**Hand-over after the visit to the building-services contractor**

They inspect ceiling voids, cable ducts and floor cavities and pull draw cords through them. They want a wired four-wheel inspection camera crawler with a live picture and its own light. We'd sell 100 a year.

**Space and ground**
- Pass openings 230 mm wide and 155 mm high, with the camera at any angle. Length up to 310 mm without the loose tether. Turn round in a void 400 mm wide.
- No more than 2 kg.
- Clear 25 mm rubble under the belly. Keep all four wheels down with one front wheel on a 40 mm stone.
- Dry or damp places with a few drips, no standing water, air up to 40 °C.

**Work**
- At least 0.2 m/s while pulling 8 N on dry concrete, even near the end of a run.
- Two hours' run at 11 W average, 11.1 V nominal.
- Look 30° up and 40° down.
- Stop by itself within 1 s if the link fails.

**Rough handling**
- Hauled back with 200 N by a line at the rear, which ends in a snap hook of 5 mm wire.
- One end wrung against the other: 8 N·m.
- Camera pushed sideways with 50 N, or knocked back with 0.5 N·m.

**Must fit what they own**
- Reel and hand controller with 100 m of tether: one twisted pair for video, one for commands, a drain wire, all 0.14 mm², ending in a five-contact GX12 plug.
- Chargers: 12.6 V, 1 A, 5.5 x 2.1 mm plug.

**Our side**
Cost aim is €350 ex works, without reel and controller. We're a small instrument workshop with two bench assemblers, and there is at most €2,000 for tooling.

# The design

## What the void asks of the wheels

At an estimated 1.6 kg the crawler weighs 15.7 N. With a friction of 0.7 on dry concrete the tyres grip 11 N, against the 8 N wanted. That is 8 × 0.055 / 4 = 0.11 N·m a wheel on 110 mm wheels, and 0.15 N·m when all four slip. Handling sets the structure: 200 N lengthwise, 8 N·m of twist and 50 N on the camera.

## Decisions

**1. Two axles with a free roll joint between them.** On a rigid chassis, a 40 mm stone under one front wheel lifts another wheel. Four sprung arms would cure that, with four pivots and springs to build. One lengthwise pivot does it alone: over a 166 mm track the stone asks for asin(40/166) = 14°, and I allow 20° each way.

**2. Skid steering, one motor a wheel.** Steered wheels need knuckles and jointed drives, and at usual steering angles can't turn on the spot. Turning about its middle, the crawler sweeps a circle of about 335 mm. Scrubbing asks no more of a wheel than its grip, 0.15 N·m at equal loads.

**3. Gearmotors.** A 25 mm, 12 V, 100:1 motor gives 0.25 N·m rated and 60 rpm. Its stall is 0.85 N·m at 1.3 A. Each bridge limits the current to 0.69 A, so the peak is 0.85 × 0.69 / 1.3 = 0.45 N·m. At 9 V, near the end of a charge, the wheel runs 45 rpm, or 0.26 m/s. The 8 N pull takes 0.11 of the remaining 0.64 N·m stall torque and leaves about 0.21 m/s, or 0.20 with hot windings.

**4. Catalogue wheels.** A tyre mould would eat the tooling money, so I buy 110 x 40 mm model-crawler wheels complete. A turned brass adapter joins their 12 mm hexagon to the 4 mm motor shaft. The shaft and gearbox bush carry the wheel overhung, 24 mm from the motor's face: 3.9 N × 21 mm where the shaft's flat begins, over 5.2 mm³, is 16 MPa at rest.

**5. Axles as closed tubs.** Two motors lie back to back in a tub 124 mm wide with 3 mm walls, shut by a 5 mm cover. They sit 3 mm below the tub's middle, which raises the belly from 30 to 33 mm. Two pegs locate each cover, one in a round hole and one in a slot, so prints that differ in length still fit.

**6. The roll pivot.** A hollow stainless spindle, 12 mm outside and 8 mm inside, turns in two flanged 6801 bearings. The bore takes the front motors' leads.
- Two lugs in curved slots stop the twist. At a radius of 20.5 mm, 8 N·m puts 195 N on each; over 57 mm² that is 3.4 MPa in shear.
- The bearings' centres are only 12 mm apart. A 50 N blow back on one wheel, 83 mm out, would load them with about 340 N each. Two ears on the body's front cover therefore catch the axle after 0.6 mm.
- A 200 N haul on jammed front wheels passes the clip groove, where 28 mm² remain: 7 MPa.

**7. Battery on board.** At 11 W and 11.1 V the crawler draws 1 A. Sent down 200 m of 0.14 mm² copper, about 25 Ω, that loses 25 V. Three 18650 cells hold 11.1 × 2.6 = 29 Wh, enough for 2.6 hours. They lie low in the centre body, under a hatch.

**8. Electronics in a box over the hatch.** The camera sets the overall height, so the box costs none. It shuts the hatch, presses the pack down through foam, and keeps switch and charging socket away from the ground.

**9. Camera that only tilts.** The crawler turns on the spot, so a pan axis would add a second servo for little. A metal-geared micro servo rides inside the head, between two fork arms. Even a 50 g head with its weight 17 mm off the axis needs only 0.008 N·m; the servo is rated at 0.06. The controller is to limit travel to 35° up and 47.5° down. A head knocked back lands at 38° on a lug on the lid.

**10. Printed shells, eleven in PETG and three in ASA.** There are fourteen shapes at 100 a year. Moulds for them would pass €2,000 many times over, while printing needs only simple drilling and reaming jigs. PLA softens near 60 °C, too low beside the lamps. On a full pack in 40 °C air the bezel may reach 69 °C, just under PETG's 70, and a small patch of the head's back 75 °C. Head shells and bezel are therefore ASA, which softens near 100 °C. Silicone seals the slots in the head's top and the window in its back, and grips the leads there, since hot-melt EVA can creep from about 60 °C; it is a neutral-cure grade of the alkoxy kind, which spares the copper.

## Leads, board and stopping

Rear motor and tether leads pass a 17 mm window in the rear cover. Camera, servo and lamp leads hang in a drip loop, then lie in an open notch under the lid, so their plugs needn't be threaded into the box. The main board holds a 6.3 A fuse, four motor bridges, controller, RS-485 transceiver and video driver. The charging input has its own 2 A fuse and a blocking diode. The controller is to short the motors after 0.5 s without commands.

## Making

- **Body:** printed standing on its front end, so ribs and rails rise from the bed. Its front dowel holes are drilled.
- **Axle housings:** printed nose down, open side up; the motors' pilot holes are drilled round.
- **Covers:** printed flat. Both bearing seats in the body cover are reamed in one pass.
- **Neck:** solid, recess up.
- **Box and lid:** box on its flange, lid face down.
- **Fork arms:** lying down, so bending runs along the layers.
- **Head shells and bezel:** ASA, fine layers, solid, in a closed printer, since ASA warps more than PETG.
- **Adapter, spindle, sleeve:** turned from bar.
- **Boards:** etched FR4.
- **Foam pads:** cut from sheet.
- **Bought:** wheels, gearmotors, bearings, servo, camera, pack, switch, connectors, towing eye, E-clip, dowels, screws, nuts, inserts and silicone.

## Assembly and service

1. Set inserts and dowels in the body. Screw on the rear cover.
2. Fit eye, tether socket and motors to the rear housing, then screw it to its cover from the front, past the body's sides, while no front axle is in the way.
3. Press the bearings into the body cover and close the body's front.
4. Build the front axle with spindle and neck, and slide it into the bearings. Sleeve, clip and pack go in through the hatch.
5. Fit out the box and screw it down.
6. Build the head with its fork and let its silicone cure for two days. Stand it in the body, and screw it from below.
7. Plug in the leads, close the lid, fit adapters and wheels.

To change the pack, set the camera level, so that its head is out of the way, open the lid, pull the plugs and lift the box off. Daily charging needs none of this.

## Check against the brief

| Target | Verdict |
|---|---|
| 230 x 155 mm opening | Met: 206 wide; about 139 high at the worst tilt |
| 310 mm long | Met: 274 over the tyres, 277 with the plug, about 303 with its bent sleeve |
| Turn in 400 mm | Met: about 335 |
| 2 kg | Met by estimate, 1.6 kg; to be weighed |
| 25 mm rubble | Met: 33 mm clearance |
| 40 mm stone | Met: 20° of roll against 14° |
| 0.2 m/s at 8 N | Not shown: 0.21 at 9 V, 0.20 with hot motors, before tyre drag and the bridges' voltage drop. Needs a faster gearmotor; to be tested |
| Two hours at 11 W | Met by calculation: 2.6 hours |
| View 30° up, 40° down | Up met: 35°. Down partly missed: the head tilts 47.5°, but beyond about 27° the front axle covers the middle of the picture, see below |
| Stop within 1 s | To be tested; firmware still to be written |
| 200 N haul, 5 mm hook | To be tested: a 5 mm hook passes the eye, but has only about 6 mm between eye and tether plug. If its bend touches the plug, eye and socket must move apart. Eight cover screws take 25 N each on average |
| 8 N·m twist | Stop lugs hold by calculation: 3.4 MPa in shear, against about 45 / √3 = 26 for PETG, less across its layers; to be tested |
| 50 N on camera | One arm alone sees 50 × 22.5 / 32 = 35 MPa, against about 45 for cold PETG. Beside the warm head that isn't enough proof: the stronger arms below must be worked out for it; to be tested |
| 0.5 N·m knock | About 39 N on the lid's lug; the servo lacks a clutch, see below; to be tested |
| Drips | Drip loop and belly drains, but no seals; to be tested. If a board gets wet, box vents and head openings need covers |
| 40 °C air | Shells met by estimate: the head's back reaches 75 °C, 100 - 75 = 25 °C below where ASA softens. The servo may pass its usual limit of 55 °C, see below; to be tested |
| Tether and charger | Sockets met: GX12 with five contacts, 5.5 x 2.1. Contact order, command protocol and video signal must be asked of the buyer |
| Live picture, own light | Camera and lamp board are drawn; picture over 100 m and brightness to be tested |
| €350 | Not costed; parts and the assemblers' hours must be added up. Catalogue wheels, motors and servo, and prints without moulds, serve it |
| €2,000 tooling | Not costed; only jigs are needed, still to be priced |

Weak spots. The first awaits its test. The second and third must change before release, and the model still lacks both changes. The last stays open:
- The head's 69 °C at the bezel and 75 °C at the back are estimates to measure on the first sample. Whether ASA and silicone both hold at 75 °C has to be tested before release. So has the servo in the warm head, since its kind is commonly listed only up to 55 °C. Inside so warm a shell it probably needs a type listed for more, or cooler lamps and driver.
- The servo has no slip clutch, so a knock drives its gears until the lug takes over. As 0.5 N·m is 2.8 times its 0.18 at stall, a clutch must be added between horn and arm.
- Tilted fully down, the camera looks mostly at its own front axle. The nearest floor it then sees straight ahead is about 0.3 m away. The fork must carry the camera higher and further forward, on stronger arms, until the 40° line clears the axle, and the stop for a knocked-back head must rise with it. Height, with 155 - 139 = 16 mm left, roll, side push and knock must then be checked again.
- The motors' plain bushes carry every wheel knock. Wringing by the wheels alone puts 8 / 0.166 = 48 N on each. If the motor maker allows less, the housings need outer bearings.

design.py (build123d, millimetres) builds the pieces and their assembly, and ends with product, the parts list, where each made piece names the folder of its shop programs. Its other words: bodies: what moves as one, the first standing still; joins: how the copies of a body hold; joints: a tree, each at 0 in the pose drawn; holds_by: the pair that keeps a setting, or hand, or load; lifted: off the floor for this move; stops: copies that meet at the end of a range; rolls: how it runs on the floor; cables: drawn only; order: each copy with the way it comes from, and how far; show: about six seconds of the product at work; along: threaded on before the wire is fixed; in_place: wound, tied or threaded where it sits; carries: the load of its use; yearly: how many are made in a year; spec: the ratings, loads, sizes and flows of such a product; drives: what moves each axis; tools: tool points with their payload. Part 1 of 2:

FILE: design.py
import math
from functools import cache

from build123d import *

# Tethered four-wheel camera crawler. The front is toward -y; the origin is on the floor, midway between the axles.

# ---- Axes
AXLE_Z = 55  # wheel axles
DROP = 3  # the motors lie this far under the middle of their housing
MID_Z = AXLE_Z + DROP  # middle of the housings, and the roll axis
AXLE_Y = 82  # half the wheelbase
WHEEL_X = 83  # half the track
ROLL = 20  # twist of the front axle to each side
TILT_Y, TILT_Z = -38, 105.5  # camera axis
TILT = 22.5
TILT_UP, TILT_DOWN = 35, 47.5  # the controller's limits about the level, short of the box and of the body
TILT_STOP = TILT_UP + 3  # a head that is knocked back lands here, on the lid's lug

# ---- Printed shells in general
COVER, HEIGHT = 5, 50
WALL = 3
PLAY, SLIP, PRESS = 0.2, 0.3, 0.08  # a side in printed pockets; across printed holes; tight in the reamed bearing seats
SCREW_IN = 2.5  # cover screws from the edge
SCREW_Z = HEIGHT / 2 - SCREW_IN
RIB_R = 2.8  # ribs that the cover screws bite in
PILOT, PILOT_DEPTH, CLEAR = 1.8, 8, 2.5  # for 2.2 thread-forming screws
WIDE_CLEAR = 2.8  # coarse holes for them in the long axle covers, which the pegs locate
NOTCH_W, NOTCH_DEPTH = 4.6, 2.2  # the heads lie in notches that are open to the edge
PEG_D, PEG_H, PEG_X, PEG_Z = 3, 3, 30, 21.5  # locating pegs
PEG_FLOAT = 0.5  # the second peg of a pair lies in a slot, which lets the two prints differ this much more each way
INSERT_D, INSERT_L, INSERT_HOLE = 3.5, 4, 6  # M2.5 heat-set inserts

# ---- Axle housings, about their middle over the axle, nose toward +y
AXLE_W = 124
NOSE, MOUTH = 26, -18
NOSE_CHAMFER, NOSE_R, CROWN_R = 11, 4, 8
END_SCREW_Z = 16
END_SCREWS = [(sx * (AXLE_W / 2 - SCREW_IN), sz * END_SCREW_Z) for sx in (-1, 1) for sz in (-1, 1)]
MID_SCREW_X, FRONT_SCREW_X, REAR_SCREW_X = 14.5, 45, 49.5
MID_SCREWS, FRONT_SCREWS, REAR_SCREWS = ([(sx * x, sz * SCREW_Z) for sx in (-1, 1) for sz in (-1, 1)] for x in (MID_SCREW_X, FRONT_SCREW_X, REAR_SCREW_X))
FRONT_COVER_SCREWS = END_SCREWS + FRONT_SCREWS + MID_SCREWS
REAR_COVER_SCREWS = END_SCREWS + REAR_SCREWS
AXLE_PEGS = [(PEG_X, PEG_Z), (-PEG_X, -PEG_Z)]
CRADLE_X, CRADLE_T = 18, 3  # motor cradles
EYE_Z, EYE_D, EYE_WIRE, EYE_PAD = 11, 17.5, 3, 6  # towing eye; EYE_PAD is the wall under its nut
SOCKET_Z, SOCKET_HOLE = -2, 12.2  # GX12 panel socket
WINDOW = 17  # wire window in the rear cover

# ---- Gearmotor: 25GA-370 face, 7 mm pilot, two M3 at 17, 4 mm D shaft
MOTOR_X = AXLE_W / 2 - WALL
GEARBOX_D, GEARBOX_L, CAN_D, CAN_L = 25, 23, 24.4, 31
MOTOR_PILOT, MOTOR_PITCH, SHAFT_D, SHAFT_L, SHAFT_FLAT = 7, 17, 4, 10, 1.5
TAG_AT, TAG_L = 6, 1.5  # solder tags on the end cap
MOTOR_HOLE = 7.1  # drilled for the pilot
SWING, SWING_X, SWING_Y = 25, MOTOR_X + 2, 20  # a motor goes in shaft first, and swings about this point into its cradle

# ---- Wheel, about the tyre's middle, z outward. 1.9 inch crawler bead, 12 mm hexagon, M4
TYRE_R, TREAD_PAIRS, LUG_W, SIDE_RIB_W, BLOCK_R = 55, 12, 8, 6.4, 1.2
BEAD_R, BEAD_IN, BEAD_OUT = 24, 11.5, 14
FOAM_R = 48.8
RIM_R, RIM_HALF, LIP_R, DISH_R, CONE_DEPTH = 26, 15.5, 23, 20.3, 4
BARREL_R = 22.3
SPOKES, SPOKE_W, SPOKE_TOP, SPOKE_BOTTOM, SPOKE_FALL, SPOKE_ROOT_R = 5, 5.6, 8, 5, 2, 5
HUB_R, HUB_TOP, HEAD_SEAT, HEAD_BORE, HUB_HOLE = 6.5, 9, 7.5, 8.2, 4.3
HEX_AF, HEX_PLAY, HEX_DEPTH, HEX_FLOOR, HEX_BOSS_R = 12, 0.1, 5, 4, 9
CORNER_R, CONE_STEP, STEP_DEPTH, LEAD_IN = 1.7, 0.7, 2, 0.4
ADAPTER_X = AXLE_W / 2 + 0.5
ADAPTER_L = WHEEL_X + HEX_FLOOR - ADAPTER_X
ADAPTER_D, ADAPTER_HEX_L, ADAPTER_CORNERS = 11.5, 7, 13.2
ADAPTER_BORE_L, ADAPTER_THREAD_L, SET_SCREW_Z = 8, 9, 3.5
SET_SCREW_TURNS = (0, 120)  # the first bears on the shaft's flat

# ---- Centre body, about the roll axis
BODY_W, BODY_R = 89, 5
BODY_REAR, BODY_FRONT = AXLE_Y + MOUTH - COVER, -40
TOP_Z = MID_Z + HEIGHT / 2
SIDE_SCREW_Z = 15
BODY_SCREWS = MID_SCREWS + [(sx * (BODY_W / 2 - SCREW_IN), sz * SIDE_SCREW_Z) for sx in (-1, 1) for sz in (-1, 1)]
BODY_PEGS = [(-PEG_X, PEG_Z), (PEG_X, -PEG_Z)]
PACK_W, PACK_L, PACK_H, PACK_FRONT, PACK_FLOOR = 56, 68, 19, -19, -19.5  # three 18650 cells, lengthwise
PACK_REAR, PACK_MID_Z = PACK_FRONT + PACK_L, PACK_FLOOR + PACK_H / 2
HATCH_W, HATCH_FRONT, HATCH_REAR = PACK_W + 2, -25, PACK_REAR + 1  # in the deck, under the top box: the pack and the pivot's clip lift straight out
POST_X, POST_W, POST_H = 18.5, 8, 11  # the pack's rear stops
PAD_W, PAD_H, PAD_T, PAD_YS = 44, 34, 20, (2, 28)  # foam under the top box, squeezed by a quarter onto the pack
DRAIN_D, DRAIN_YS, DRIVER_WAY = 3, (-34, 54), 5  # holes in the belly; the larger ones let a driver up to the fork's screws

# ---- Neck and roll pivot
NECK_R, NECK_SEAM, NECK_GAP, SCALLOP_R, SCALLOP_BLEND = 25, -52, 0.6, 3.5, 2
EAR_X, EAR_H, EAR_GAP = 34, 11.5, 0.6
PIVOT_D, PIVOT_BORE, BEARING_D, BEARING_W, BEARING_LIP = 12, 8, 21, 5, 1.1  # F6801 bearings
BEARING_FRONT, END_PLAY = -56, 0.3  # both flanges lie on their seats; the spindle slides this far in the inner rings
JOURNAL_D = PIVOT_D - 0.01  # g6
SPIGOT_D, RECESS_D, NECK_FLOOR = 29, 32, 2.5
STOP_R0, STOP_R1, STOP_HALF, STOP_H = 18.5, 22.5, 20, 4  # two lugs in curved slots
FLANGE_D, FLANGE_T, FLANGE_PCD, COLLAR_D = 30, 4.5, 24, 14.5  # spindle
CLIP_Y, CLIP_GROOVE, CLIP_D, CLIP_T, CLIP_LAND = HATCH_FRONT + 0.5, 10, 20, 1.2, 2  # DIN 6799 E-clip
FLANGE_Y = -AXLE_Y - MOUTH
BEARING_REAR = BODY_FRONT + BEARING_LIP
SPACER_L = CLIP_Y - END_PLAY - BEARING_REAR
COLLAR_L = BEARING_FRONT - FLANGE_Y
GROOVE_AT, GROOVE_W = CLIP_Y - FLANGE_Y, CLIP_T + 0.05
SPINDLE_L = GROOVE_AT + CLIP_T + CLIP_LAND

# ---- Top box, z from the body's top
BOX_W, BOX_L, BOX_H, BOX_R, BOX_Y, BOX_WALL, LID_T = 69, 75, 26.5, 7, 15.5, 2, 2
BASE_SIZE, BASE_T, BASE_R, BASE_Y = 80, 1.5, 6, 13
BASE_SCREWS = [(sx * 37.2, BASE_Y + sy * 30) for sx in (-1, 1) for sy in (-1, 1)]
LID_SCREWS = [(sx * 29.8, BOX_Y + sy * 32) for sx in (-1, 1) for sy in (-1, 1)]
VENT_PITCH, VENT_Z, VENT_D = 10, 11.2, 3
BOX_FRONT, BOX_REAR = BOX_Y - BOX_L / 2, BOX_Y + BOX_L / 2
BOX_FLOOR = 2.5
PILOT_LAMP_X = -21.5  # the pilot lamp shines through the back wall
SWITCH_X, JACK_X, PANEL_Z = 16.5, -16.5, 16  # main switch and charging socket, in the back wall
SWITCH_CUT, SWITCH_TAB_H, SWITCH_TAB_PITCH, JACK_HOLE, JACK_L = (8.8, 13.7), 16, 5, 8.2, 13  # KCD11 and M8 cut-outs for a 2 mm panel
SLOT_W, SLOT_L, SLOT_YS = 20, 9, (-15, 46)  # ways from the body, wide enough for the plugs
GATE_W, GATE_H = 18, 4  # the camera's leads are laid into this notch in the front wall, under the lid
TILT_LUG_X, TILT_LUG_W = 12, 5  # the head's stop on the lid's front edge, beside the notch
BOARD_W, BOARD_L, BOARD_T, BOARD_Z = 62, 52, 1.6, 6
BOARD_HOLES = [(sx * 27, sy * 22) for sx in (-1, 1) for sy in (-1, 1)]
# The main board's sockets: middle x, y, pins, pitch (JST VH 3.96, XH 2.5, PH 2.0; a two-way PH plug passes the spindle)
MOTOR_SOCKET_X = 10.2
SOCKETS = {"battery": (0, 2.5, 2, 3.96), "switch": (SWITCH_X, 12.5, 5, 2.5), "charger": (JACK_X, 12.5, 2, 2.5), "tether": (0, -2, 5, 2),
           "rear left": (MOTOR_SOCKET_X, 3, 2, 2), "rear right": (-MOTOR_SOCKET_X, 3, 2, 2), "front left": (MOTOR_SOCKET_X, -5, 2, 2), "front right": (-MOTOR_SOCKET_X, -5, 2, 2),
           "servo": (-11.5, -21.5, 3, 2.5), "camera": (10, -21.5, 3, 2), "lamp": (19, -21.5, 2, 2)}
VH_REACH, VH_Z = 14.9, 4.8  # the pack's VH socket lies flat, and its posts point to the rear slot: the plug draws off inside the box

# ---- Camera, about its tilt axis, looking toward -y
HEAD_W, HEAD_H, HEAD_R, HEAD_MID = 33, 37.5, 7, 6.5
HEAD_TOP = HEAD_MID + HEAD_H / 2
BACK_T, SHELL_T, BEZEL_T = 7.5, 14.6, 2
BACK_EDGE, RING_D, RING_W, RING_DEPTH = 0.8, 13.4, 1, 0.5  # chamfer round the back; groove round the pivot on the pin's side
BAND_W, CROSS_BAND_H, BAND_T, EDGE = 13.4, 11.6, 1.2, 0.5  # the cross sunk in the bezel; broken edges of bezel, lid and fork
BEZEL_SCREWS = [(sx * 8.4, HEAD_MID + sz * 16.8) for sx in (-1, 1) for sz in (-1, 1)]
BACK_SCREWS = [(sx * 12, HEAD_MID + sz * 14.8) for sx in (-1, 1) for sz in (-1, 1)]
TINY_PILOT, TINY_CLEAR = 1.1, 1.6  # for 1.4 thread-forming screws
SIDE_HOLE_Y, SIDE_HOLE_Z, SIDE_HOLE_PITCH, SIDE_HOLE_D = -10, 3.5, 5, 2.5
LAMP_SIZE, LAMP_R, LAMP_T, LAMP_HOLE = 29.5, 5, 1, 9
LED_X, LED_SIDE_PITCH, LED_Z, LED_TOP_PITCH = 11.6, 3.6, 12, 4.8
LAMP_PADS = [(11.5, 11), (11.5, 7.4)]
LENS_WINDOW, SIDE_WINDOW, TOP_WINDOW = 12, (5.8, 11), (12.6, 5.4)
RIBBON_FRONT, RIBBON_REAR, RIBBON_W, RIBBON_T = -8.2, 4.8, 6.4, 0.4
RIBBON_SLOT_W, RIBBON_SLOT_L = 14, 3
LAMP_LEAD_Y, LAMP_LEAD_D, LAMP_LEAD_PITCH = -9.2, 1.1, 1.4
CHANNEL_W, CHANNEL_DEPTH, CHANNEL_TOP = 4, 0.5, 20  # guides the lamp leads down the head's back
SERVO_L, SERVO_W, SERVO_AXIS, SERVO_FOOT, SERVO_TOP, SERVO_COLLAR = 22.8, 12.2, 6.1, -10.2, 12.5, 11.6  # micro servo
SERVO_EARS, SERVO_EAR_X, SERVO_EAR_T, SERVO_LEAD_X, SPLINE_D, SPLINE_END = 32.3, 5.7, 2.5, -6.2, 4.8, 19.5
SERVO_GEAR_D, SERVO_GEAR_Z = 5.6, 6.6  # the gear cover beside the collar, and as high as it
SERVO_MID = SERVO_L / 2 - SERVO_AXIS
HORN_HUB, HORN_END, HORN_T, HORN_REACH, HORN_W, HORN_TIP = 7.2, 20.6, 1.5, 18, 5.3, 3.2  # the servo's own single horn, which tapers to its tip
PIN_D, PIN_L, PIN_HOLE = 3, 8, 3.1  # dowels, glued in drilled holes
PIN_END, PIN_BEARING_X, PIN_BEARING_D, PIN_BEARING_W = -20, -15.5, 10, 4  # 623 bearing, shut in between the shells
CAMERA_Y, CAMERA_SIZE, CAMERA_PAD_T, DRIVER_POCKET = -7.5, 14, 2, 9.4
VIDEO_X, VIDEO_Y, VIDEO_EXIT, VIDEO_D, HEEL = -13.6, 2.4, 8.8, 1.4, 1.5  # way of the video lead, and the chamfer that the leads pass
VIDEO_WINDOW_X, VIDEO_WINDOW = -10.7, (8.4, 5.2)  # passes the lead's three-way JST PH plug, 7.8 x 4.5
ARM_X, ARM_T, ARM_W = 17, 5, 11.6
TENON_L, TENON_W, TENON_BACK, TENON_FLOOR = 11, 7.7, -32, 2.8  # a screw from below draws each tenon onto its socket's floor
TENON_SCREWS = [(s * (ARM_X + ARM_T / 2), TENON_BACK - TENON_W / 2) for s in (-1, 1)]

BEND = 3.2  # a lead's bend radius, in diameters
FLOOR_UP = (Align.CENTER, Align.CENTER, Align.MIN)


def at_y(y):
    """The plane at y, with x and z as its axes. It extrudes toward the front."""
    return Plane.XZ.offset(-y)


def at_x(x):
    """The plane at x, with y and z as its axes."""
    return Plane.YZ.offset(x)


def discs(plane, points, d):
    with BuildSketch(plane) as sketch:
        with Locations(*points):
            Circle(d / 2)
    return sketch.sketch


def panel(plane, x0, x1, y0, y1):
    with BuildSketch(plane) as sketch:
        with Locations(((x0 + x1) / 2, (y0 + y1) / 2)):
            Rectangle(abs(x1 - x0), abs(y1 - y0))
    return sketch.sketch


def notches(plane, points):
    """Seats for the cover screws' heads, each open to the nearest edge."""
    with BuildSketch(plane) as sketch:
        for x, z in points:
            dx, dz = (0, math.copysign(SCREW_IN, z)) if abs(z) == SCREW_Z else (math.copysign(SCREW_IN, x), 0)
            with Locations((x + dx, z + dz)):
                SlotCenterToCenter(2 * SCREW_IN, NOTCH_W, rotation=90 if dz else 0)
    return sketch.sketch


def peg_seats(plane, pegs):
    """A round hole that places a cover, and a slot in line with it that keeps the cover from turning."""
    (x0, z0), (x1, z1) = pegs
    with BuildSketch(plane) as sketch:
        with Locations((x0, z0)):
            Circle((PEG_D + SLIP) / 2)
        with Locations((x1, z1)):
            SlotCenterToCenter(2 * PEG_FLOAT, PEG_D + SLIP, rotation=math.degrees(math.atan2(z1 - z0, x1 - x0)))
    return sketch.sketch


def sectors(plane, r0, r1, half):
    """Two pieces of a ring, left and right, each half degrees above and below the level."""
    with BuildSketch(plane) as sketch:
        Circle(r1)
        Circle(r0, mode=Mode.SUBTRACT)
        reach = 2 * r1 * math.tan(math.radians(half))
        for s in (-1, 1):
            Polygon((0, 0), (s * 2 * r1, s * reach), (0, s * 4 * r1), (-s * 2 * r1, s * reach), align=None, mode=Mode.SUBTRACT)
    return sketch.sketch


def turned(points):
    """A round piece about z from its half section."""
    with BuildPart() as part:
        with BuildSketch(Plane.XZ):
            Polygon(*points, align=None)
        revolve(axis=Axis.Z)
    return part.part


def ring(bore, outside, length):
    return turned([(bore / 2, 0), (outside / 2, 0), (outside / 2, length), (bore / 2, length)])


def countersunk(d, depth):
    """The hole for an ISO 10642 screw, from z = 0 down."""
    mouth, r = 1.12 * d + 0.09, d / 2 + 0.2
    return turned([(0, 0), (mouth, 0), (r, r - mouth), (r, -depth), (0, -depth)])


def peg():
    """A locating peg with its lead-in, standing on z = 0."""
    return turned([(0, 0), (PEG_D / 2, 0), (PEG_D / 2, PEG_H - 0.5), (PEG_D / 2 - 0.5, PEG_H), (0, PEG_H)])


# ---------------------------------------------------------------- Axles
def axle_housing(screws):
    """The tub that takes two gearmotors back to back."""
    h, c = HEIGHT / 2, NOSE_CHAMFER
    with BuildPart() as housing:
        with BuildSketch(Plane.YZ) as outside:
            Polygon((MOUTH, -h), (NOSE - c, -h), (NOSE, c - h), (NOSE, h - c), (NOSE - c, h), (MOUTH, h), align=None)
            fillet(outside.vertices().group_by(Axis.X)[1], CROWN_R)
            fillet(outside.vertices().group_by(Axis.X)[-1], NOSE_R)
        extrude(amount=AXLE_W / 2, both=True)
        with BuildPart(mode=Mode.SUBTRACT):
            h, c, nose = h - WALL, c - WALL * (2 - math.sqrt(2)), NOSE - WALL
            with BuildSketch(Plane.YZ):
                Polygon((MOUTH, -h), (nose - c, -h), (nose, c - h), (nose, h - c), (nose - c, h), (MOUTH, h), align=None)
            extrude(amount=MOTOR_X, both=True)
            extrude(discs(at_y(NOSE), screws + AXLE_PEGS, 2 * RIB_R), amount=NOSE - MOUTH, mode=Mode.SUBTRACT)
            extrude(discs(Plane.YZ, [(0, -DROP)], GEARBOX_D + 1), amount=MOTOR_X, both=True)
            for x in (-CRADLE_X, CRADLE_X):
                with BuildSketch(at_x(x)):
                    Rectangle(NOSE, HEIGHT, align=(Align.MIN, Align.CENTER))
                    with Locations((0, -DROP)):
                        Circle(CAN_D / 2 + 0.1, mode=Mode.SUBTRACT)
                extrude(amount=CRADLE_T / 2, both=True, mode=Mode.SUBTRACT)
        extrude(discs(at_y(MOUTH), screws, PILOT), amount=-PILOT_DEPTH, mode=Mode.SUBTRACT)
        with Locations(*[Location((x, MOUTH, z), (90, 0, 0)) for x, z in AXLE_PEGS]):
            add(peg())
        for side in (-1, 1):
            with Locations(Location((side * AXLE_W / 2, 0, -DROP), (0, side * 90, 0))):
                r = MOTOR_HOLE / 2
                add(turned([(0, 0), (r, 0), (r, 0.5 - WALL), (r + 0.5, -WALL), (0, -WALL)]), mode=Mode.SUBTRACT)
                with Locations((0, -MOTOR_PITCH / 2), (0, MOTOR_PITCH / 2)):
                    add(countersunk(3, WALL), mode=Mode.SUBTRACT)
    return housing.part


def make_front_housing():
    return axle_housing(FRONT_COVER_SCREWS)


def make_rear_housing():
    with BuildPart() as housing:
        add(axle_housing(REAR_COVER_SCREWS))
        extrude(panel(at_y(NOSE - WALL), -5.5, 5.5, EYE_Z - 5, EYE_Z + 5.5), amount=EYE_PAD - WALL)
        extrude(discs(at_y(NOSE), [(0, EYE_Z)], 4.3), amount=EYE_PAD, mode=Mode.SUBTRACT)
        extrude(discs(at_y(NOSE), [(0, SOCKET_Z)], SOCKET_HOLE), amount=WALL, mode=Mode.SUBTRACT)
    return housing.part


def axle_cover(screws):
    with BuildPart() as cover:
        with BuildSketch(at_y(MOUTH)):
            Rectangle(AXLE_W, HEIGHT)
            with Locations(*screws):
                Circle(WIDE_CLEAR / 2, mode=Mode.SUBTRACT)
        extrude(amount=COVER)
        extrude(notches(at_y(MOUTH - COVER), screws), amount=-NOTCH_DEPTH, mode=Mode.SUBTRACT)
        extrude(peg_seats(at_y(MOUTH), AXLE_PEGS), amount=PEG_H + 0.4, mode=Mode.SUBTRACT)
    return cover.part


FLANGE_SCREWS = [(FLANGE_PCD / 2 * math.cos(math.radians(a)), FLANGE_PCD / 2 * math.sin(math.radians(a))) for a in (45, 135, 225, 315)]


def make_front_cover():
    with BuildPart() as cover:
        add(axle_cover(FRONT_COVER_SCREWS))
        extrude(discs(at_y(MOUTH), FLANGE_SCREWS, 3.4), amount=COVER, mode=Mode.SUBTRACT)
        r = (COLLAR_D + SLIP) / 2
        with Locations(Location((0, MOUTH, 0), (90, 0, 0))):
            add(turned([(0, 0), (r + 0.5, 0), (r, 0.5), (r, COVER), (0, COVER)]), mode=Mode.SUBTRACT)
    return cover.part


def make_rear_cover():
    """Screwed to the centre body from inside the axle. Its two posts are the battery's rear stops."""
    face = MOUTH - COVER
    with BuildPart() as cover:
        add(axle_cover(REAR_COVER_SCREWS))
        extrude(discs(at_y(MOUTH), BODY_SCREWS, WIDE_CLEAR), amount=COVER, mode=Mode.SUBTRACT)
        extrude(notches(at_y(MOUTH), MID_SCREWS), amount=NOTCH_DEPTH, mode=Mode.SUBTRACT)
        extrude(discs(at_y(MOUTH), [p for p in BODY_SCREWS if p not in MID_SCREWS], NOTCH_W), amount=NOTCH_DEPTH, mode=Mode.SUBTRACT)
        extrude(peg_seats(at_y(face), BODY_PEGS), amount=-PEG_H - 0.4, mode=Mode.SUBTRACT)
        with BuildSketch(at_y(MOUTH)):
            with Locations((0, -DROP)):
                RectangleRounded(WINDOW, WINDOW, 2)
        extrude(amount=COVER, mode=Mode.SUBTRACT)
        with BuildSketch(at_y(face)):
            with Locations(*[(x, PACK_MID_Z) for x in (-POST_X, POST_X)]):
                RectangleRounded(POST_W, POST_H, 1.5)
        extrude(amount=BODY_REAR - PACK_REAR - PLAY)
    return cover.part


def make_gearmotor():
    back = -GEARBOX_L - CAN_L
    with BuildPart() as motor:
        add(turned([(0, back - 1), (3, back - 1), (3, back), (CAN_D / 2 - 0.6, back), (CAN_D / 2, back + 0.6), (CAN_D / 2, -GEARBOX_L), (GEARBOX_D / 2, -GEARBOX_L),
                    (GEARBOX_D / 2, 0), (MOTOR_PILOT / 2, 0), (MOTOR_PILOT / 2, 2.5), (SHAFT_D / 2 + 0.02, 2.5), (SHAFT_D / 2 + 0.02, -8), (0, -8)]))
        extrude(discs(Plane.XY, [(0, -MOTOR_PITCH / 2), (0, MOTOR_PITCH / 2)], 3), amount=-5, mode=Mode.SUBTRACT)
        with Locations((TAG_AT, TAG_AT, back - TAG_L), (-TAG_AT, -TAG_AT, back - TAG_L)):
            Box(0.5, 2, TAG_L, align=FLOOR_UP)
    return motor.part


def make_motor_shaft():
    r = SHAFT_D / 2 - 0.01
    with BuildPart() as shaft:
        add(turned([(0, -7.9), (r, -7.9), (r, SHAFT_L - 0.3), (r - 0.3, SHAFT_L), (0, SHAFT_L)]))
        extrude(panel(Plane.XY.offset(SHAFT_L), SHAFT_FLAT, SHAFT_D, -SHAFT_D, SHAFT_D), amount=-7.3, mode=Mode.SUBTRACT)
    return shaft.part


# ---------------------------------------------------------------- Wheels
def make_hex_adapter():
    r, top, neck = ADAPTER_D / 2, ADAPTER_CORNERS / 2, ADAPTER_L - ADAPTER_HEX_L
    with BuildPart() as adapter:
        with BuildSketch():
            RegularPolygon(HEX_AF / 2, 6, major_radius=False)
        extrude(amount=ADAPTER_L)
        add(turned([(0, 0), (r - 0.4, 0), (r, 0.4), (r, neck - 1), (top, neck), (top, ADAPTER_L - 0.8), (top - 0.8, ADAPTER_L), (0, ADAPTER_L)]), mode=Mode.INTERSECT)
        add(turned([(0, 0), (SHAFT_D / 2 + 0.3, 0), (SHAFT_D / 2, 0.3), (SHAFT_D / 2, ADAPTER_BORE_L), (1.9, ADAPTER_BORE_L), (1.9, ADAPTER_BORE_L + 0.6), (1.65, ADAPTER_BORE_L + 0.7), (1.65, ADAPTER_L - ADAPTER_THREAD_L),
                    (2, ADAPTER_L - ADAPTER_THREAD_L), (2, ADAPTER_L), (0, ADAPTER_L)]), mode=Mode.SUBTRACT)
        with Locations(*[Pos(0, 0, SET_SCREW_Z) * Rot(0, 0, turn) * Rot(0, 90, 0) for turn in SET_SCREW_TURNS]):  # two M3 set screws
            Cylinder(1.5, ADAPTER_D, align=FLOOR_UP, mode=Mode.SUBTRACT)
    return adapter.part


def rim_window():
    """One of the openings between the spokes, about +x."""
    half = math.radians(180 / SPOKES)
    tip = SPOKE_W / 2 / math.sin(half)
    with BuildSketch() as window:
        Polygon((tip, 0), (tip + RIM_R, -RIM_R * math.tan(half)), (tip + RIM_R, RIM_R * math.tan(half)), align=None)
        Circle(DISH_R - 0.2, mode=Mode.INTERSECT)
        fillet(window.vertices().sort_by(Axis.X)[0], SPOKE_ROOT_R)
        fillet(window.vertices().group_by(Axis.X)[-1], CORNER_R)
    return window.sketch


def make_rim():
    """The spokes fall from the hub's rounded bead to the dish."""
    boss, top, bottom = HEX_FLOOR - HEX_DEPTH, SPOKE_TOP - SPOKE_FALL, SPOKE_BOTTOM - SPOKE_FALL
    step = RIM_HALF - CONE_DEPTH - STEP_DEPTH
    with BuildPart() as rim:
        add(turned([(HUB_HOLE / 2, boss), (HEX_BOSS_R, boss), (HEX_BOSS_R, SPOKE_BOTTOM), (DISH_R, bottom), (BARREL_R, bottom), (BARREL_R, -RIM_HALF), (RIM_R, -RIM_HALF), (RIM_R, -BEAD_OUT),
                    (BEAD_R, -BEAD_OUT), (BEAD_R, BEAD_OUT), (RIM_R, BEAD_OUT), (RIM_R, RIM_HALF), (LIP_R, RIM_HALF), (DISH_R + CONE_STEP, RIM_HALF - CONE_DEPTH), (DISH_R + CONE_STEP, step), (DISH_R, step),
                    (DISH_R, top), (HUB_R, SPOKE_TOP), (HUB_R, HUB_TOP), (HEAD_BORE / 2, HUB_TOP), (HEAD_BORE / 2, HEAD_SEAT), (HUB_HOLE / 2, HEAD_SEAT)]))
        fillet(rim.faces().filter_by(Plane.XY).filter_by_position(Axis.Z, HUB_TOP, HUB_TOP)[0].edges(), 0.9)
        with BuildSketch(Plane.XY.offset(bottom)):
            with PolarLocations(0, SPOKES):
                add(rim_window())
        extrude(amount=SPOKE_TOP - bottom, mode=Mode.SUBTRACT)
        with BuildSketch(Plane.XY.offset(boss)) as socket:
            RegularPolygon((HEX_AF + HEX_PLAY) / 2, 6, major_radius=False)
            fillet(socket.vertices(), CORNER_R)
        extrude(amount=HEX_DEPTH, mode=Mode.SUBTRACT)
        mouth = rim.faces().filter_by(Plane.XY).filter_by_position(Axis.Z, boss, boss)[0]
        chamfer(mouth.inner_wires()[0].edges(), LEAD_IN)
    return rim.part


# Half sections of the carcass as (radius, z): the bead's corner, then three points on the side wall, two on the shoulder, and the crown
CARCASS_OUT = [(RIM_R + 0.2, BEAD_OUT), (27, 15.8), (36, 18.6), (45, 17.9), (49.3, 15.2), (51.2, 10.5), (51.7, 0)]
CARCASS_IN = [(27, BEAD_IN), (28.5, 14.2), (36, 16.6), (44.5, 16), (47.7, 14), (49.2, 10.2), (49.7, 0)]
# Tread blocks as (along, across); shoulder lugs and side ribs as (radius, z)
BLOCKS = [[(-5.5, 2.5), (-0.5, -1.8), (5.5, 2.5), (4.5, 8.5), (-4, 9.5)], [(-5.5, 4), (-2.5, -0.8), (2.5, -0.8), (5.5, 4.5), (1.5, 9.8), (-5, 8)]]
LUGS = [[(41, 11), (54.2, 11), (52.2, 16.8), (46.5, 20), (41, 20)], [(42, 11.4), (54.1, 11.4), (53, 14.8), (49.8, 16.8), (46.5, 19.5), (42, 19.8)]]
SIDE_RIBS = [[(35, 15), (43, 15), (43, 19.4), (35, 19.4)], [(34, 15), (43, 15), (43, 19.6), (34, 19.4)]]


def carcass(half):
    """The solid of revolution within one of the carcass's sections."""
    bead, wall, belly, shoulder, turn, edge, crown = half
    with BuildPart() as solid:
        with BuildSketch(Plane.XZ):
            with BuildLine():
                Polyline((0, bead[1]), bead, wall)
                ThreePointArc(wall, belly, shoulder)
                ThreePointArc(shoulder, turn, edge)
                mirror(about=Plane.XZ)
                ThreePointArc(edge, crown, (edge[0], -edge[1]))
                Line((0, -bead[1]), (0, bead[1]))
            make_face()
        revolve(axis=Axis.Z)
    return solid.part


def tyre_outside():
    """The carcass with its tread, still solid."""
    pitch = 180 / TREAD_PAIRS
    with BuildPart() as pair:
        for k in (0, 1):
            with BuildSketch(Plane.YZ.rotated((0, 0, k * pitch + 3)).offset(TYRE_R - 6)) as block:
                Polygon(*BLOCKS[k], align=None)
                fillet(block.vertices(), BLOCK_R)
            extrude(amount=7)
            radial = Plane.XZ.rotated((0, 0, k * pitch))
            for outline, width in ((LUGS[k], LUG_W), (SIDE_RIBS[k], SIDE_RIB_W)):
                with BuildSketch(radial):
                    Polygon(*outline, align=None)
                extrude(amount=width / 2, both=True)
        extrude(panel(Plane.XY.rotated((0, 0, pitch)).offset(18.9), 35.5, 41, -1.2, 1.2), amount=2, mode=Mode.SUBTRACT)  # every second rib has a slot
        Cylinder(TYRE_R, 2 * TYRE_R, rotation=(0, 0, 180), mode=Mode.INTERSECT)
    with BuildPart() as tyre:
        add(carcass(CARCASS_OUT))
        with PolarLocations(0, TREAD_PAIRS):
            with Locations(Location(), Rot(0, 0, 6 + pitch / 2) * Rot(180, 0, 0)):
                add(pair.part)
    return tyre.part


def make_tyre():
    with BuildPart() as tyre:
        add(tyre_outside())
        add(carcass(CARCASS_IN), mode=Mode.SUBTRACT)
        Cylinder(BEAD_R, 2 * TYRE_R, mode=Mode.SUBTRACT)
    return tyre.part


def make_tyre_foam():
    return ring(2 * BEAD_R, 2 * FOAM_R, 2 * BEAD_IN)


# ---------------------------------------------------------------- Centre body and roll pivot
def make_body():
    h, w = HEIGHT / 2, BODY_W / 2
    with BuildPart() as body:
        with BuildSketch(at_y(BODY_REAR)):
            RectangleRounded(BODY_W, HEIGHT, BODY_R)
            with BuildSketch(mode=Mode.SUBTRACT):
                RectangleRounded(BODY_W - 2 * WALL, HEIGHT - 2 * WALL, BODY_R - WALL)
                with Locations(*BODY_SCREWS, *BODY_PEGS):
                    Circle(RIB_R, mode=Mode.SUBTRACT)
                for s in (-1, 1):
                    add(panel(Plane.XY, s * 33.5, s * w, SIDE_SCREW_Z + 2, h), mode=Mode.SUBTRACT)  # takes the inserts
                    add(panel(Plane.XY, s * (MID_SCREW_X - 2), s * (MID_SCREW_X + 2), -h, PACK_FLOOR), mode=Mode.SUBTRACT)  # the pack lies on these
                    add(panel(Plane.XY, s * (PACK_W / 2 + SLIP), s * w, PACK_MID_Z - 1, PACK_MID_Z + 1), mode=Mode.SUBTRACT)  # and between these
        extrude(amount=BODY_REAR - BODY_FRONT)
        for x, y in TENON_SCREWS:
            s, stop, floor = math.copysign(1, x), PACK_FRONT - PLAY, h - TENON_L - TENON_FLOOR
            extrude(panel(at_y(stop), s * (PACK_W / 2 - 5), s * (w - WALL), PACK_MID_Z - 2, PACK_MID_Z + 2), amount=stop - BODY_FRONT)  # the pack's front stop
            extrude(panel(at_y(TENON_BACK + WALL), x - 5, x + 5, floor, h - WALL), amount=TENON_BACK + WALL - BODY_FRONT)  # socket for a camera arm
            extrude(panel(at_y(TENON_BACK), x - (ARM_T + SLIP) / 2, x + (ARM_T + SLIP) / 2, h - TENON_L, h), amount=TENON_BACK - BODY_FRONT, mode=Mode.SUBTRACT)
            extrude(discs(Plane.XY.offset(floor), [(x, y)], CLEAR), amount=TENON_FLOOR, mode=Mode.SUBTRACT)
        extrude(discs(Plane.XY.offset(-h), TENON_SCREWS, DRIVER_WAY), amount=h + PACK_FLOOR, mode=Mode.SUBTRACT)
        extrude(discs(Plane.XY.offset(-h), [(0, y) for y in DRAIN_YS], DRAIN_D), amount=WALL, mode=Mode.SUBTRACT)
        extrude(panel(Plane.XY.offset(h), -HATCH_W / 2, HATCH_W / 2, HATCH_FRONT, HATCH_REAR), amount=-2 * (WALL + RIB_R), mode=Mode.SUBTRACT)
        extrude(discs(Plane.XY.offset(h), BASE_SCREWS, INSERT_D), amount=-INSERT_HOLE, mode=Mode.SUBTRACT)
        extrude(discs(at_y(BODY_REAR), BODY_SCREWS, PILOT), amount=PILOT_DEPTH - 0.5, mode=Mode.SUBTRACT)
        extrude(discs(at_y(BODY_FRONT), BODY_SCREWS, PILOT), amount=-PILOT_DEPTH, mode=Mode.SUBTRACT)
        extrude(discs(at_y(BODY_FRONT), BODY_PEGS, PIN_HOLE), amount=PEG_H - PIN_L, mode=Mode.SUBTRACT)
        with Locations(*[Location((x, BODY_REAR, z), (-90, 0, 0)) for x, z in BODY_PEGS]):
            add(peg())
    return body.part


def neck_outline(plane):
    """The neck's disc, scalloped where a driver passes to the cover screws."""
    with BuildSketch(plane) as sketch:
        Circle(NECK_R)
        with Locations(*MID_SCREWS):
            Circle(SCALLOP_R, mode=Mode.SUBTRACT)
        fillet([v for v in sketch.vertices() if abs(v.Y) > NECK_R / 2], SCALLOP_BLEND)
    return sketch.sketch


def make_body_cover():
    """Closes the body and carries the roll bearings. Its two ears catch the front axle when a wheel is knocked back."""
    face, seam, nose = BODY_FRONT - COVER, NECK_SEAM + NECK_GAP / 2, BEARING_FRONT + BEARING_LIP
    with BuildPart() as cover:
        with BuildSketch(at_y(BODY_FRONT)):
            RectangleRounded(BODY_W, HEIGHT, BODY_R)
            with Locations(*BODY_SCREWS):
                Circle(CLEAR / 2, mode=Mode.SUBTRACT)
        extrude(amount=COVER)
        extrude(notches(at_y(face), BODY_SCREWS), amount=-NOTCH_DEPTH, mode=Mode.SUBTRACT)
        extrude(discs(at_y(BODY_FRONT), BODY_PEGS, PIN_D + SLIP), amount=PEG_H + 0.4, mode=Mode.SUBTRACT)
        extrude(neck_outline(at_y(face)), amount=face - seam)
        extrude(panel(at_y(face), -EAR_X, EAR_X, -EAR_H / 2, EAR_H / 2), amount=face - seam)
        for s in (-1, 1):
            extrude(panel(at_y(seam), s * (NECK_R + 1), s * EAR_X, -EAR_H / 2, EAR_H / 2), amount=seam + BODY_REAR - EAR_GAP)
        extrude(discs(at_y(seam), [(0, 0)], SPIGOT_D), amount=seam - nose)
        extrude(sectors(at_y(seam), STOP_R0, STOP_R1, STOP_HALF), amount=STOP_H)
        r, length = (BEARING_D - PRESS) / 2, BODY_FRONT - nose
        with Locations(Location((0, BODY_FRONT, 0), (90, 0, 0))):
            add(turned([(0, 0), (r + 0.3, 0), (r, 0.3), (r, length - 0.3), (r + 0.3, length), (0, length)]), mode=Mode.SUBTRACT)
    return cover.part


def make_neck():
    seam, floor = NECK_SEAM - NECK_GAP / 2, NECK_FLOOR - BODY_REAR
    with BuildPart() as neck:
        extrude(neck_outline(at_y(seam)), amount=seam + BODY_REAR)
        extrude(discs(at_y(seam), [(0, 0)], RECESS_D), amount=seam - floor, mode=Mode.SUBTRACT)
        extrude(discs(at_y(floor), [(0, 0)], COLLAR_D + SLIP), amount=NECK_FLOOR, mode=Mode.SUBTRACT)
        extrude(sectors(at_y(seam), STOP_R0 - 0.4, STOP_R1 + 0.4, STOP_HALF + ROLL), amount=STOP_H, mode=Mode.SUBTRACT)
        with Locations(*[Location((x, floor, z), (-90, 0, 0)) for x, z in FLANGE_SCREWS]):
            add(countersunk(3, NECK_FLOOR), mode=Mode.SUBTRACT)
    return neck.part


def make_spindle():
    """Hollow for the front motors' wires. z = 0 is the flange's seat."""
    r, b, g = JOURNAL_D / 2, PIVOT_BORE / 2, CLIP_GROOVE / 2
    with BuildPart() as spindle:
        add(turned([(b + 0.5, -FLANGE_T), (FLANGE_D / 2, -FLANGE_T), (FLANGE_D / 2, 0), (COLLAR_D / 2, 0), (COLLAR_D / 2, COLLAR_L - 0.3), (COLLAR_D / 2 - 0.3, COLLAR_L), (r, COLLAR_L),
                    (r, GROOVE_AT), (g, GROOVE_AT), (g, GROOVE_AT + GROOVE_W), (r, GROOVE_AT + GROOVE_W),
                    (r, SPINDLE_L - 0.5), (r - 0.5, SPINDLE_L), (b + 0.3, SPINDLE_L), (b, SPINDLE_L - 0.3), (b, 0.5 - FLANGE_T)]))
        extrude(discs(Plane.XY, FLANGE_SCREWS, 3), amount=-FLANGE_T, mode=Mode.SUBTRACT)
    return spindle.part


SLEEVE_BORE, SLEEVE_LEAD = PIVOT_D + 0.1, 0.3


def make_spacer():
    """Brings the clip out under the hatch. It bears on the rear bearing's inner ring alone."""
    b, r, c = SLEEVE_BORE / 2, COLLAR_D / 2, SLEEVE_LEAD
    return turned([(b + c, 0), (r, 0), (r, SPACER_L), (b + c, SPACER_L), (b, SPACER_L - c), (b, c)])


def ball_row(play=0):
    """The balls between a roll bearing's rings, as one torus"""
    with BuildPart() as balls:
        with Locations((0, 0, BEARING_W / 2)):
            Torus((PIVOT_D + BEARING_D) / 4, 1.2 + play)
    return balls.part


def make_roll_outer_ring():
    r = BEARING_D / 2
    with BuildPart() as outer:
        add(turned([(7.5, 0.3), (9.2, 0.3), (9.2, 0), (r + 1, 0), (r + 1, BEARING_LIP), (r, BEARING_LIP), (r, BEARING_W), (9.2, BEARING_W), (9.2, BEARING_W - 0.3), (7.5, BEARING_W - 0.3)]))
        add(ball_row(0.02), mode=Mode.SUBTRACT)
    return outer.part


def make_roll_inner_ring():
    with BuildPart() as inner:
        add(ring(PIVOT_D, 14.9, BEARING_W))
        add(ball_row())
    return inner.part


def make_pivot_clip():
    """Open toward +x."""
    with BuildPart() as clip:
        with BuildSketch():
            Circle(CLIP_D / 2)
            Circle(CLIP_GROOVE / 2, mode=Mode.SUBTRACT)
            Rectangle(CLIP_D, 8.6, align=(Align.MIN, Align.CENTER), mode=Mode.SUBTRACT)
        extrude(amount=CLIP_T)
    return clip.part


def make_battery():
    """Three cells side by side in shrink wrap, with their protection board. Cell taps and thermistor end on that board; only plus and minus come out."""
    with BuildPart() as pack:
        with BuildSketch(Plane.XZ):
            SlotOverall(PACK_W, PACK_H)
        extrude(amount=PACK_L / 2, both=True)
        chamfer(pack.faces().filter_by(Plane.XZ).edges(), 0.8)
    return pack.part


def make_battery_pad():
    with BuildPart() as pad:
        with BuildSketch():
            RectangleRounded(PAD_W, PAD_H, 1.5)
        extrude(amount=PAD_T)
    return pad.part


def make_switch_housing():
    with BuildPart() as housing:
        Box(15, 10.5, 2, align=FLOOR_UP)
        fillet(housing.edges().filter_by(Axis.Z), 1)
        extrude(panel(Plane.XY, -6.6, 6.6, -4.25, 4.25), amount=-10)
        with BuildSketch(Plane.XZ):  # snap wedges
            Polygon((6.55, -1.2), (6.55, -8), (7.3, -2.9), align=None)
            mirror(about=Plane.YZ)
        extrude(amount=2, both=True)
        extrude(panel(Plane.XY.offset(2), -5.65, 5.65, -3.55, 3.55), amount=-6, mode=Mode.SUBTRACT)
        extrude(discs(Plane.XZ, [(0, 1)], 1.3), amount=4, both=True, mode=Mode.SUBTRACT)
        with Locations((0, 0, -SWITCH_TAB_H), (-SWITCH_TAB_PITCH, 0, -SWITCH_TAB_H)):
            Box(0.6, 3.7, 6, align=FLOOR_UP)
    return housing.part


def make_switch_rocker():
    with BuildPart() as rocker:
        with BuildSketch(Plane.XZ):
            Circle(5.5)
            Polygon((0, 1.3), (-5.5, 2.5), (-5.5, -2), (5.5, -2), (5.5, 2.5), align=None, mode=Mode.INTERSECT)
        extrude(amount=3.4, both=True)
        Cylinder(0.6, 7.9, rotation=(90, 0, 0))
    return rocker.part


def make_charging_socket():
    return turned([(0, -JACK_L), (3.25, -JACK_L), (3.25, -8), (4, -8), (4, 0), (5, 0), (5, 2), (2.8, 2), (2.8, -7), (1, -7), (1, 1), (0, 1)])


# ---------------------------------------------------------------- Top box
def make_box():
    with BuildPart() as box:
        with BuildSketch():
            with Locations((0, BASE_Y)):
                RectangleRounded(BASE_SIZE, BASE_SIZE, BASE_R)
            with Locations(*BASE_SCREWS):
                Circle(1.4, mode=Mode.SUBTRACT)
        extrude(amount=BASE_T)
        with BuildSketch():
            with Locations((0, BOX_Y)):
                RectangleRounded(BOX_W, BOX_L, BOX_R)
            add(box_room(), mode=Mode.SUBTRACT)
        extrude(amount=BOX_H)
        extrude(box_room(), amount=BOX_FLOOR)
        extrude(discs(Plane.XY.offset(BOX_H), LID_SCREWS, INSERT_D), amount=-INSERT_HOLE, mode=Mode.SUBTRACT)
        with BuildSketch():
            with Locations(*[(0, y) for y in SLOT_YS]):
                RectangleRounded(SLOT_W, SLOT_L, 2)
        extrude(amount=BOX_FLOOR, mode=Mode.SUBTRACT)
        with BuildSketch(Plane.YZ):
            with Locations((BASE_Y, VENT_Z)):
                with GridLocations(VENT_PITCH, VENT_PITCH, 5, 2):
                    Circle(VENT_D / 2)
        extrude(amount=BOX_W / 2, both=True, mode=Mode.SUBTRACT)
        posts = [(x, y + BOX_Y) for x, y in BOARD_HOLES]
        extrude(discs(Plane.XY, posts, 5.4), amount=BOARD_Z)
        extrude(discs(Plane.XY, posts, PILOT), amount=BOARD_Z, mode=Mode.SUBTRACT)
        with BuildSketch(at_y(BOX_REAR)):
            with Locations((PILOT_LAMP_X, BOARD_Z + 3)):
                Circle(1.5)
            with Locations((SWITCH_X, PANEL_Z)):
                Rectangle(*SWITCH_CUT)
            with Locations((JACK_X, PANEL_Z)):
                Circle(JACK_HOLE / 2)
        extrude(amount=BOX_WALL, mode=Mode.SUBTRACT)
        with BuildSketch(at_y(BOX_FRONT)):
            with Locations((0, BOX_H)):
                RectangleRounded(GATE_W, 2 * GATE_H, 1)
        extrude(amount=-BOX_WALL, mode=Mode.SUBTRACT)
    return box.part


def box_room(play=0):
    """The inside of the box, between its four corner posts."""
    with BuildSketch() as room:
        with Locations((0, BOX_Y)):
            Rectangle(BOX_W - 2 * (BOX_WALL + play), BOX_L - 2 * (BOX_WALL + play))
        with Locations(*[(x + math.copysign(4, x), y + math.copysign(4, y - BOX_Y)) for x, y in LID_SCREWS]):
            RectangleRounded(15.6 + 2 * play, 15.6 + 2 * play, 3.8 + play, mode=Mode.SUBTRACT)
    return room.sketch


def stop_y(z):
    """Where the head's back lies when it is on its stop, z above the lid's underside."""
    turn = math.radians(TILT_STOP)
    return TILT_Y + (BACK_T + (TOP_Z + BOX_H + z - TILT_Z) * math.sin(turn)) / math.cos(turn)


def make_lid():
    with BuildPart() as lid:
        with BuildSketch():
            with Locations((0, BOX_Y)):
                RectangleRounded(BOX_W, BOX_L, BOX_R)
            with Locations(*LID_SCREWS):
                Circle(1.4, mode=Mode.SUBTRACT)
        extrude(amount=LID_T)
        chamfer(lid.faces().sort_by(Axis.Z)[-1].outer_wire().edges(), EDGE)
        with BuildSketch(at_x(TILT_LUG_X)):  # the head lands flat on this lug and leaves its leads 2.2 of room
            half, root = LID_T / 2, BOX_FRONT + BOX_WALL
            Polygon((stop_y(half), 0), (root, 0), (root, LID_T), (stop_y(LID_T), LID_T), (stop_y(half), half), align=None)
        extrude(amount=TILT_LUG_W / 2, both=True)
        with BuildSketch():  # locating lip
            add(box_room(PLAY))
            add(box_room(PLAY + 1.3), mode=Mode.SUBTRACT)
        extrude(amount=-1.4)
    return lid.part


def make_main_board():
    with BuildPart() as board:
        with BuildSketch():
            RectangleRounded(BOARD_W, BOARD_L, 2)
            with Locations(*BOARD_HOLES):
                Circle(1.35, mode=Mode.SUBTRACT)
        extrude(amount=BOARD_T)
    return board.part


# ---------------------------------------------------------------- Camera
def head_outline(plane):
    with BuildSketch(plane) as sketch:
        with Locations((0, HEAD_MID)):
            RectangleRounded(HEAD_W, HEAD_H, HEAD_R)
    return sketch.sketch


@cache
def servo_room():
    """What the two shells leave free about their seam: for the servo, the bearing, the camera's driver and the leads."""
    top, end = SERVO_L - SERVO_AXIS + PLAY, HEAD_W / 2
    with BuildPart() as room:
        with BuildSketch(at_y(SERVO_W / 2)):  # the camera's foam pad presses the servo onto this floor
            add(panel(Plane.XY, SERVO_FOOT - PLAY, SERVO_TOP + PLAY, -SERVO_AXIS - PLAY, top))
            add(panel(Plane.XY, SERVO_EAR_X - PLAY, SERVO_EAR_X + SERVO_EAR_T + PLAY, SERVO_MID - SERVO_EARS / 2 - PLAY, SERVO_MID + SERVO_EARS / 2 + PLAY))
            add(panel(Plane.XY, -DRIVER_POCKET, SERVO_EAR_X, top, top + 4.75))
            add(panel(Plane.XY, SERVO_LEAD_X - 2.4, SERVO_LEAD_X + 2.4, HEAD_TOP - HEAD_H, 0))
        extrude(amount=SERVO_W + PLAY)
        extrude(discs(at_x(SERVO_TOP), [(0, 0)], SERVO_COLLAR + SLIP), amount=end - SERVO_TOP)
        with BuildSketch(at_x(SERVO_TOP)):  # collar and gear cover stand in one window in the side wall
            with Locations((0, SERVO_GEAR_Z / 2)):
                SlotCenterToCenter(SERVO_GEAR_Z, SERVO_GEAR_D + 2 * PLAY, rotation=90)
        extrude(amount=end - SERVO_TOP)
        extrude(discs(at_x(PIN_BEARING_X - PLAY / 2), [(0, 0)], PIN_BEARING_D + PLAY), amount=PIN_BEARING_W + PLAY)
        extrude(discs(at_x(-end), [(0, 0)], 7), amount=end + SERVO_FOOT)
    return room.part


def pivot_groove():
    """The ring round the pivot on the pin's side, half in each shell."""
    with BuildSketch(at_x(-HEAD_W / 2)) as groove:
        Circle(RING_D / 2)
        Circle(RING_D / 2 - RING_W, mode=Mode.SUBTRACT)
    return groove.sketch


def ribbon_slot(y):
    """In the head's top. Its front corners are cut off to shorten the printed bridge"""
    with BuildSketch(Plane.XY.offset(HEAD_TOP)) as slot:
        with Locations((0, y)):
            Rectangle(RIBBON_SLOT_W, RIBBON_SLOT_L)
        chamfer(slot.vertices().group_by(Axis.Y)[0], 2.5)
    return slot.sketch


def lamp_lead(pin):
    """The corners of a lamp lead, from its pad up through the top and back under the glue."""
    x, z = LAMP_PADS[pin]
    y, top = LAMP_LEAD_Y + (pin - 0.5) * LAMP_LEAD_PITCH, HEAD_TOP + 3 - pin * LAMP_LEAD_PITCH
    return [(x, LAMP_T - SHELL_T, HEAD_MID + z), (x, y, HEAD_MID + z), (x, y, top), (x, BACK_T + 0.5, top)]


def video_lead():
    """The corners of the video lead, from the driver out through the back and down it."""
    z, y = DRIVER_Z + 0.9, BACK_T + 4.7
    return [(-9, VIDEO_Y, z), (VIDEO_X, VIDEO_Y, z), (VIDEO_X, VIDEO_Y, VIDEO_EXIT), (VIDEO_X, y, VIDEO_EXIT), (VIDEO_X, y, -6)]

def make_head_shell():
    board = LAMP_T - SHELL_T
    with BuildPart() as shell:
        extrude(head_outline(Plane.XZ), amount=SHELL_T)
        add(servo_room(), mode=Mode.SUBTRACT)
        extrude(pivot_groove(), amount=RING_DEPTH, mode=Mode.SUBTRACT)
        for size, y in ((LAMP_SIZE + 2 * PLAY, board), (LAMP_SIZE - 2, -SERVO_W / 2 - PLAY)):
            with BuildSketch(at_y(y)):
                with Locations((0, HEAD_MID)):
                    RectangleRounded(size, size, LAMP_R + (size - LAMP_SIZE) / 2)
            extrude(amount=SHELL_T + y, mode=Mode.SUBTRACT)
        with BuildSketch(at_x(-DRIVER_POCKET)):  # a ramp over the driver's pocket, which prints without support
            y, z = -SERVO_W / 2 - PLAY, HEAD_MID + LAMP_SIZE / 2 - 1
            Polygon((y, z), (y, z + 1.4), (y - 1.6, z), align=None)
        extrude(amount=DRIVER_POCKET + SERVO_EAR_X + SERVO_EAR_T + PLAY, dir=(1, 0, 0), mode=Mode.SUBTRACT)
        extrude(ribbon_slot(RIBBON_FRONT), amount=-8, mode=Mode.SUBTRACT)
        extrude(discs(Plane.XY.offset(HEAD_TOP), [(LAMP_PADS[0][0], LAMP_LEAD_Y)], 4), amount=-8, mode=Mode.SUBTRACT)
        holes = [(SIDE_HOLE_Y, SIDE_HOLE_Z + (k - 1.5) * SIDE_HOLE_PITCH) for k in range(4)]
        extrude(discs(Plane.YZ, holes, SIDE_HOLE_D), amount=HEAD_W / 2, both=True, mode=Mode.SUBTRACT)
        extrude(discs(at_y(-SHELL_T), BEZEL_SCREWS, TINY_PILOT), amount=-4.5, mode=Mode.SUBTRACT)
        extrude(discs(Plane.XZ, BACK_SCREWS, TINY_PILOT), amount=5.2, mode=Mode.SUBTRACT)
    return shell.part


def make_head_back():
    with BuildPart() as back:
        extrude(head_outline(Plane.XZ), amount=-BACK_T)
        chamfer(back.faces().sort_by(Axis.Y)[-1].edges(), BACK_EDGE)
        add(servo_room(), mode=Mode.SUBTRACT)
        extrude(pivot_groove(), amount=RING_DEPTH, mode=Mode.SUBTRACT)
        extrude(discs(Plane.XZ, BACK_SCREWS, TINY_CLEAR), amount=-BACK_T, mode=Mode.SUBTRACT)
        extrude(ribbon_slot(RIBBON_REAR), amount=-5, mode=Mode.SUBTRACT)
        with BuildSketch(Plane.XY.offset(HEAD_TOP)):  # the slot is open to the seam: the back goes on over a ribbon that is already latched
            Rectangle(RIBBON_W + 1, 2 * RIBBON_REAR)
        extrude(amount=-5, mode=Mode.SUBTRACT)
        extrude(panel(Plane.XZ, VIDEO_X - 1.3, -9, VIDEO_EXIT - VIDEO_WINDOW[1] / 2, 19), amount=-SERVO_W / 2, mode=Mode.SUBTRACT)
        with BuildSketch(Plane.XZ):
            with Locations((VIDEO_WINDOW_X, VIDEO_EXIT)):
                Rectangle(*VIDEO_WINDOW)
        extrude(amount=-BACK_T, mode=Mode.SUBTRACT)
        bottom = HEAD_TOP - HEAD_H  # open underneath, so that the servo's lead can swing
        extrude(panel(Plane.XZ, SERVO_LEAD_X - 2.4, SERVO_LEAD_X + 2.4, bottom, -8.4), amount=-BACK_T, mode=Mode.SUBTRACT)
        extrude(panel(at_y(BACK_T), -CHANNEL_W / 2, CHANNEL_W / 2, bottom, CHANNEL_TOP), amount=CHANNEL_DEPTH, mode=Mode.SUBTRACT)
        with BuildSketch(Plane.YZ):  # the leads pass between this edge and the box
            Polygon((BACK_T - HEEL, bottom), (BACK_T, bottom), (BACK_T, bottom + HEEL), align=None)
        extrude(amount=HEAD_W / 2, both=True, mode=Mode.SUBTRACT)
    return back.part


def make_bezel():
    with BuildPart() as bezel:
        extrude(head_outline(at_y(-SHELL_T)), amount=BEZEL_T)
        chamfer(bezel.faces().sort_by(Axis.Y)[0].edges(), EDGE)
        with BuildSketch(at_y(-SHELL_T - BAND_T)):
            with Locations((0, HEAD_MID)):
                Rectangle(BAND_W, HEAD_H)
                Rectangle(HEAD_W, CROSS_BAND_H)
        extrude(amount=BEZEL_T, mode=Mode.SUBTRACT)
        with BuildSketch(at_y(-SHELL_T)):
            with Locations((0, HEAD_MID)):
                Rectangle(LENS_WINDOW, LENS_WINDOW)
                with Locations((-LED_X, 0), (LED_X, 0)):
                    Rectangle(*SIDE_WINDOW)
                with Locations((0, -LED_Z), (0, LED_Z)):
                    Rectangle(*TOP_WINDOW)
            with Locations(*BEZEL_SCREWS):
                Circle(TINY_CLEAR / 2)
        extrude(amount=BEZEL_T, mode=Mode.SUBTRACT)
        with BuildSketch(at_y(-SHELL_T)):  # room for the lamp board's resistors and solder joints
            with Locations((0, HEAD_MID)):
                with GridLocations(21.6, 19.2, 2, 2):
                    RectangleRounded(5.6, 6.4, 1)
        extrude(amount=0.9, mode=Mode.SUBTRACT)
    return bezel.part


def make_lamp_board():
    with BuildPart() as board:
        with BuildSketch():
            RectangleRounded(LAMP_SIZE, LAMP_SIZE, LAMP_R)
            RectangleRounded(LAMP_HOLE, LAMP_HOLE, 1, mode=Mode.SUBTRACT)
        extrude(amount=LAMP_T)
    return board.part


def make_camera():
    """Sensor board, lens holder and lens; z = 0 is the board's back."""
    shoulder = SHELL_T - LAMP_T + CAMERA_Y
    with BuildPart() as camera:
        Box(CAMERA_SIZE, CAMERA_SIZE, 1, align=FLOOR_UP)
        Box(11, 11, shoulder, align=FLOOR_UP)
        with BuildSketch():
            RectangleRounded(8.6, 8.6, 1)
        extrude(amount=shoulder + 1.4)
        add(turned([(0, shoulder), (3.5, shoulder), (3.5, shoulder + 2.4), (3.1, shoulder + 2.8), (2.2, shoulder + 2.8), (1.2, shoulder + 2.2), (0, shoulder + 2.4)]))
    return camera.part


def make_camera_pad():
    with BuildPart() as pad:
        with BuildSketch():
            RectangleRounded(CAMERA_SIZE - 2, CAMERA_SIZE - 2, 1)
        extrude(amount=CAMERA_PAD_T)
    return pad.part


DRIVER_Z = SERVO_L - SERVO_AXIS


def make_camera_driver():
    with BuildPart() as driver:
        extrude(panel(Plane.XY, -9, 5, -6, 6), amount=1.6)
        extrude(panel(Plane.XY, -5, 1, -4.5, 1.5), amount=2.6)
    return driver.part


@cache
def make_ribbon():
    """The camera's flat cable, looped over the top of the head."""
    with BuildPart() as ribbon:
        with BuildSketch(Plane.YZ):
            with BuildLine():
                for t in (-RIBBON_T / 2, RIBBON_T / 2):
                    front, rear = RIBBON_FRONT - t + 0.2, RIBBON_REAR + t
                    Line((front, HEAD_MID + CAMERA_SIZE / 2), (front, HEAD_TOP - 1))
                    Spline((front, HEAD_TOP - 1), (-12.5 - t, HEAD_TOP + 3.6), (-8, HEAD_TOP + 6.3 + t), (1 + t / 2, HEAD_TOP + 4.2 + t), (rear, HEAD_TOP - 1), tangents=((0, 1), (0, -1)), tangent_scalars=(1.3, 1))
                    Line((rear, HEAD_TOP - 1), (rear, DRIVER_Z + 1.6))
                for y, z in ((RIBBON_FRONT + 0.2, HEAD_MID + CAMERA_SIZE / 2), (RIBBON_REAR, DRIVER_Z + 1.6)):
                    Line((y - RIBBON_T / 2, z), (y + RIBBON_T / 2, z))
            make_face()
        extrude(amount=RIBBON_W / 2, both=True)
    return ribbon.part


def make_glue_cap():
    """Silicone that seals the ribbon's slots and holds the lamp leads."""
    with BuildPart() as cap:
        with Locations((0, (BACK_T - SHELL_T) / 2, HEAD_TOP - 1.5)):
            Box(29, 21.5, 12)
        fillet(cap.edges(), 5.5)
        extrude(head_outline(at_y(BACK_T)), amount=BACK_T + SHELL_T, mode=Mode.SUBTRACT)
        add(make_ribbon(), mode=Mode.SUBTRACT)
        for pin in (0, 1):
            corners = lamp_lead(pin)[1:]
            with BuildLine(mode=Mode.PRIVATE) as way:
                FilletPolyline(*corners, radius=BEND * LAMP_LEAD_D)
            with BuildSketch(Plane(corners[0])):
                Circle(LAMP_LEAD_D / 2 + 0.05)
            sweep(path=way.line, mode=Mode.SUBTRACT)
    return cap.part
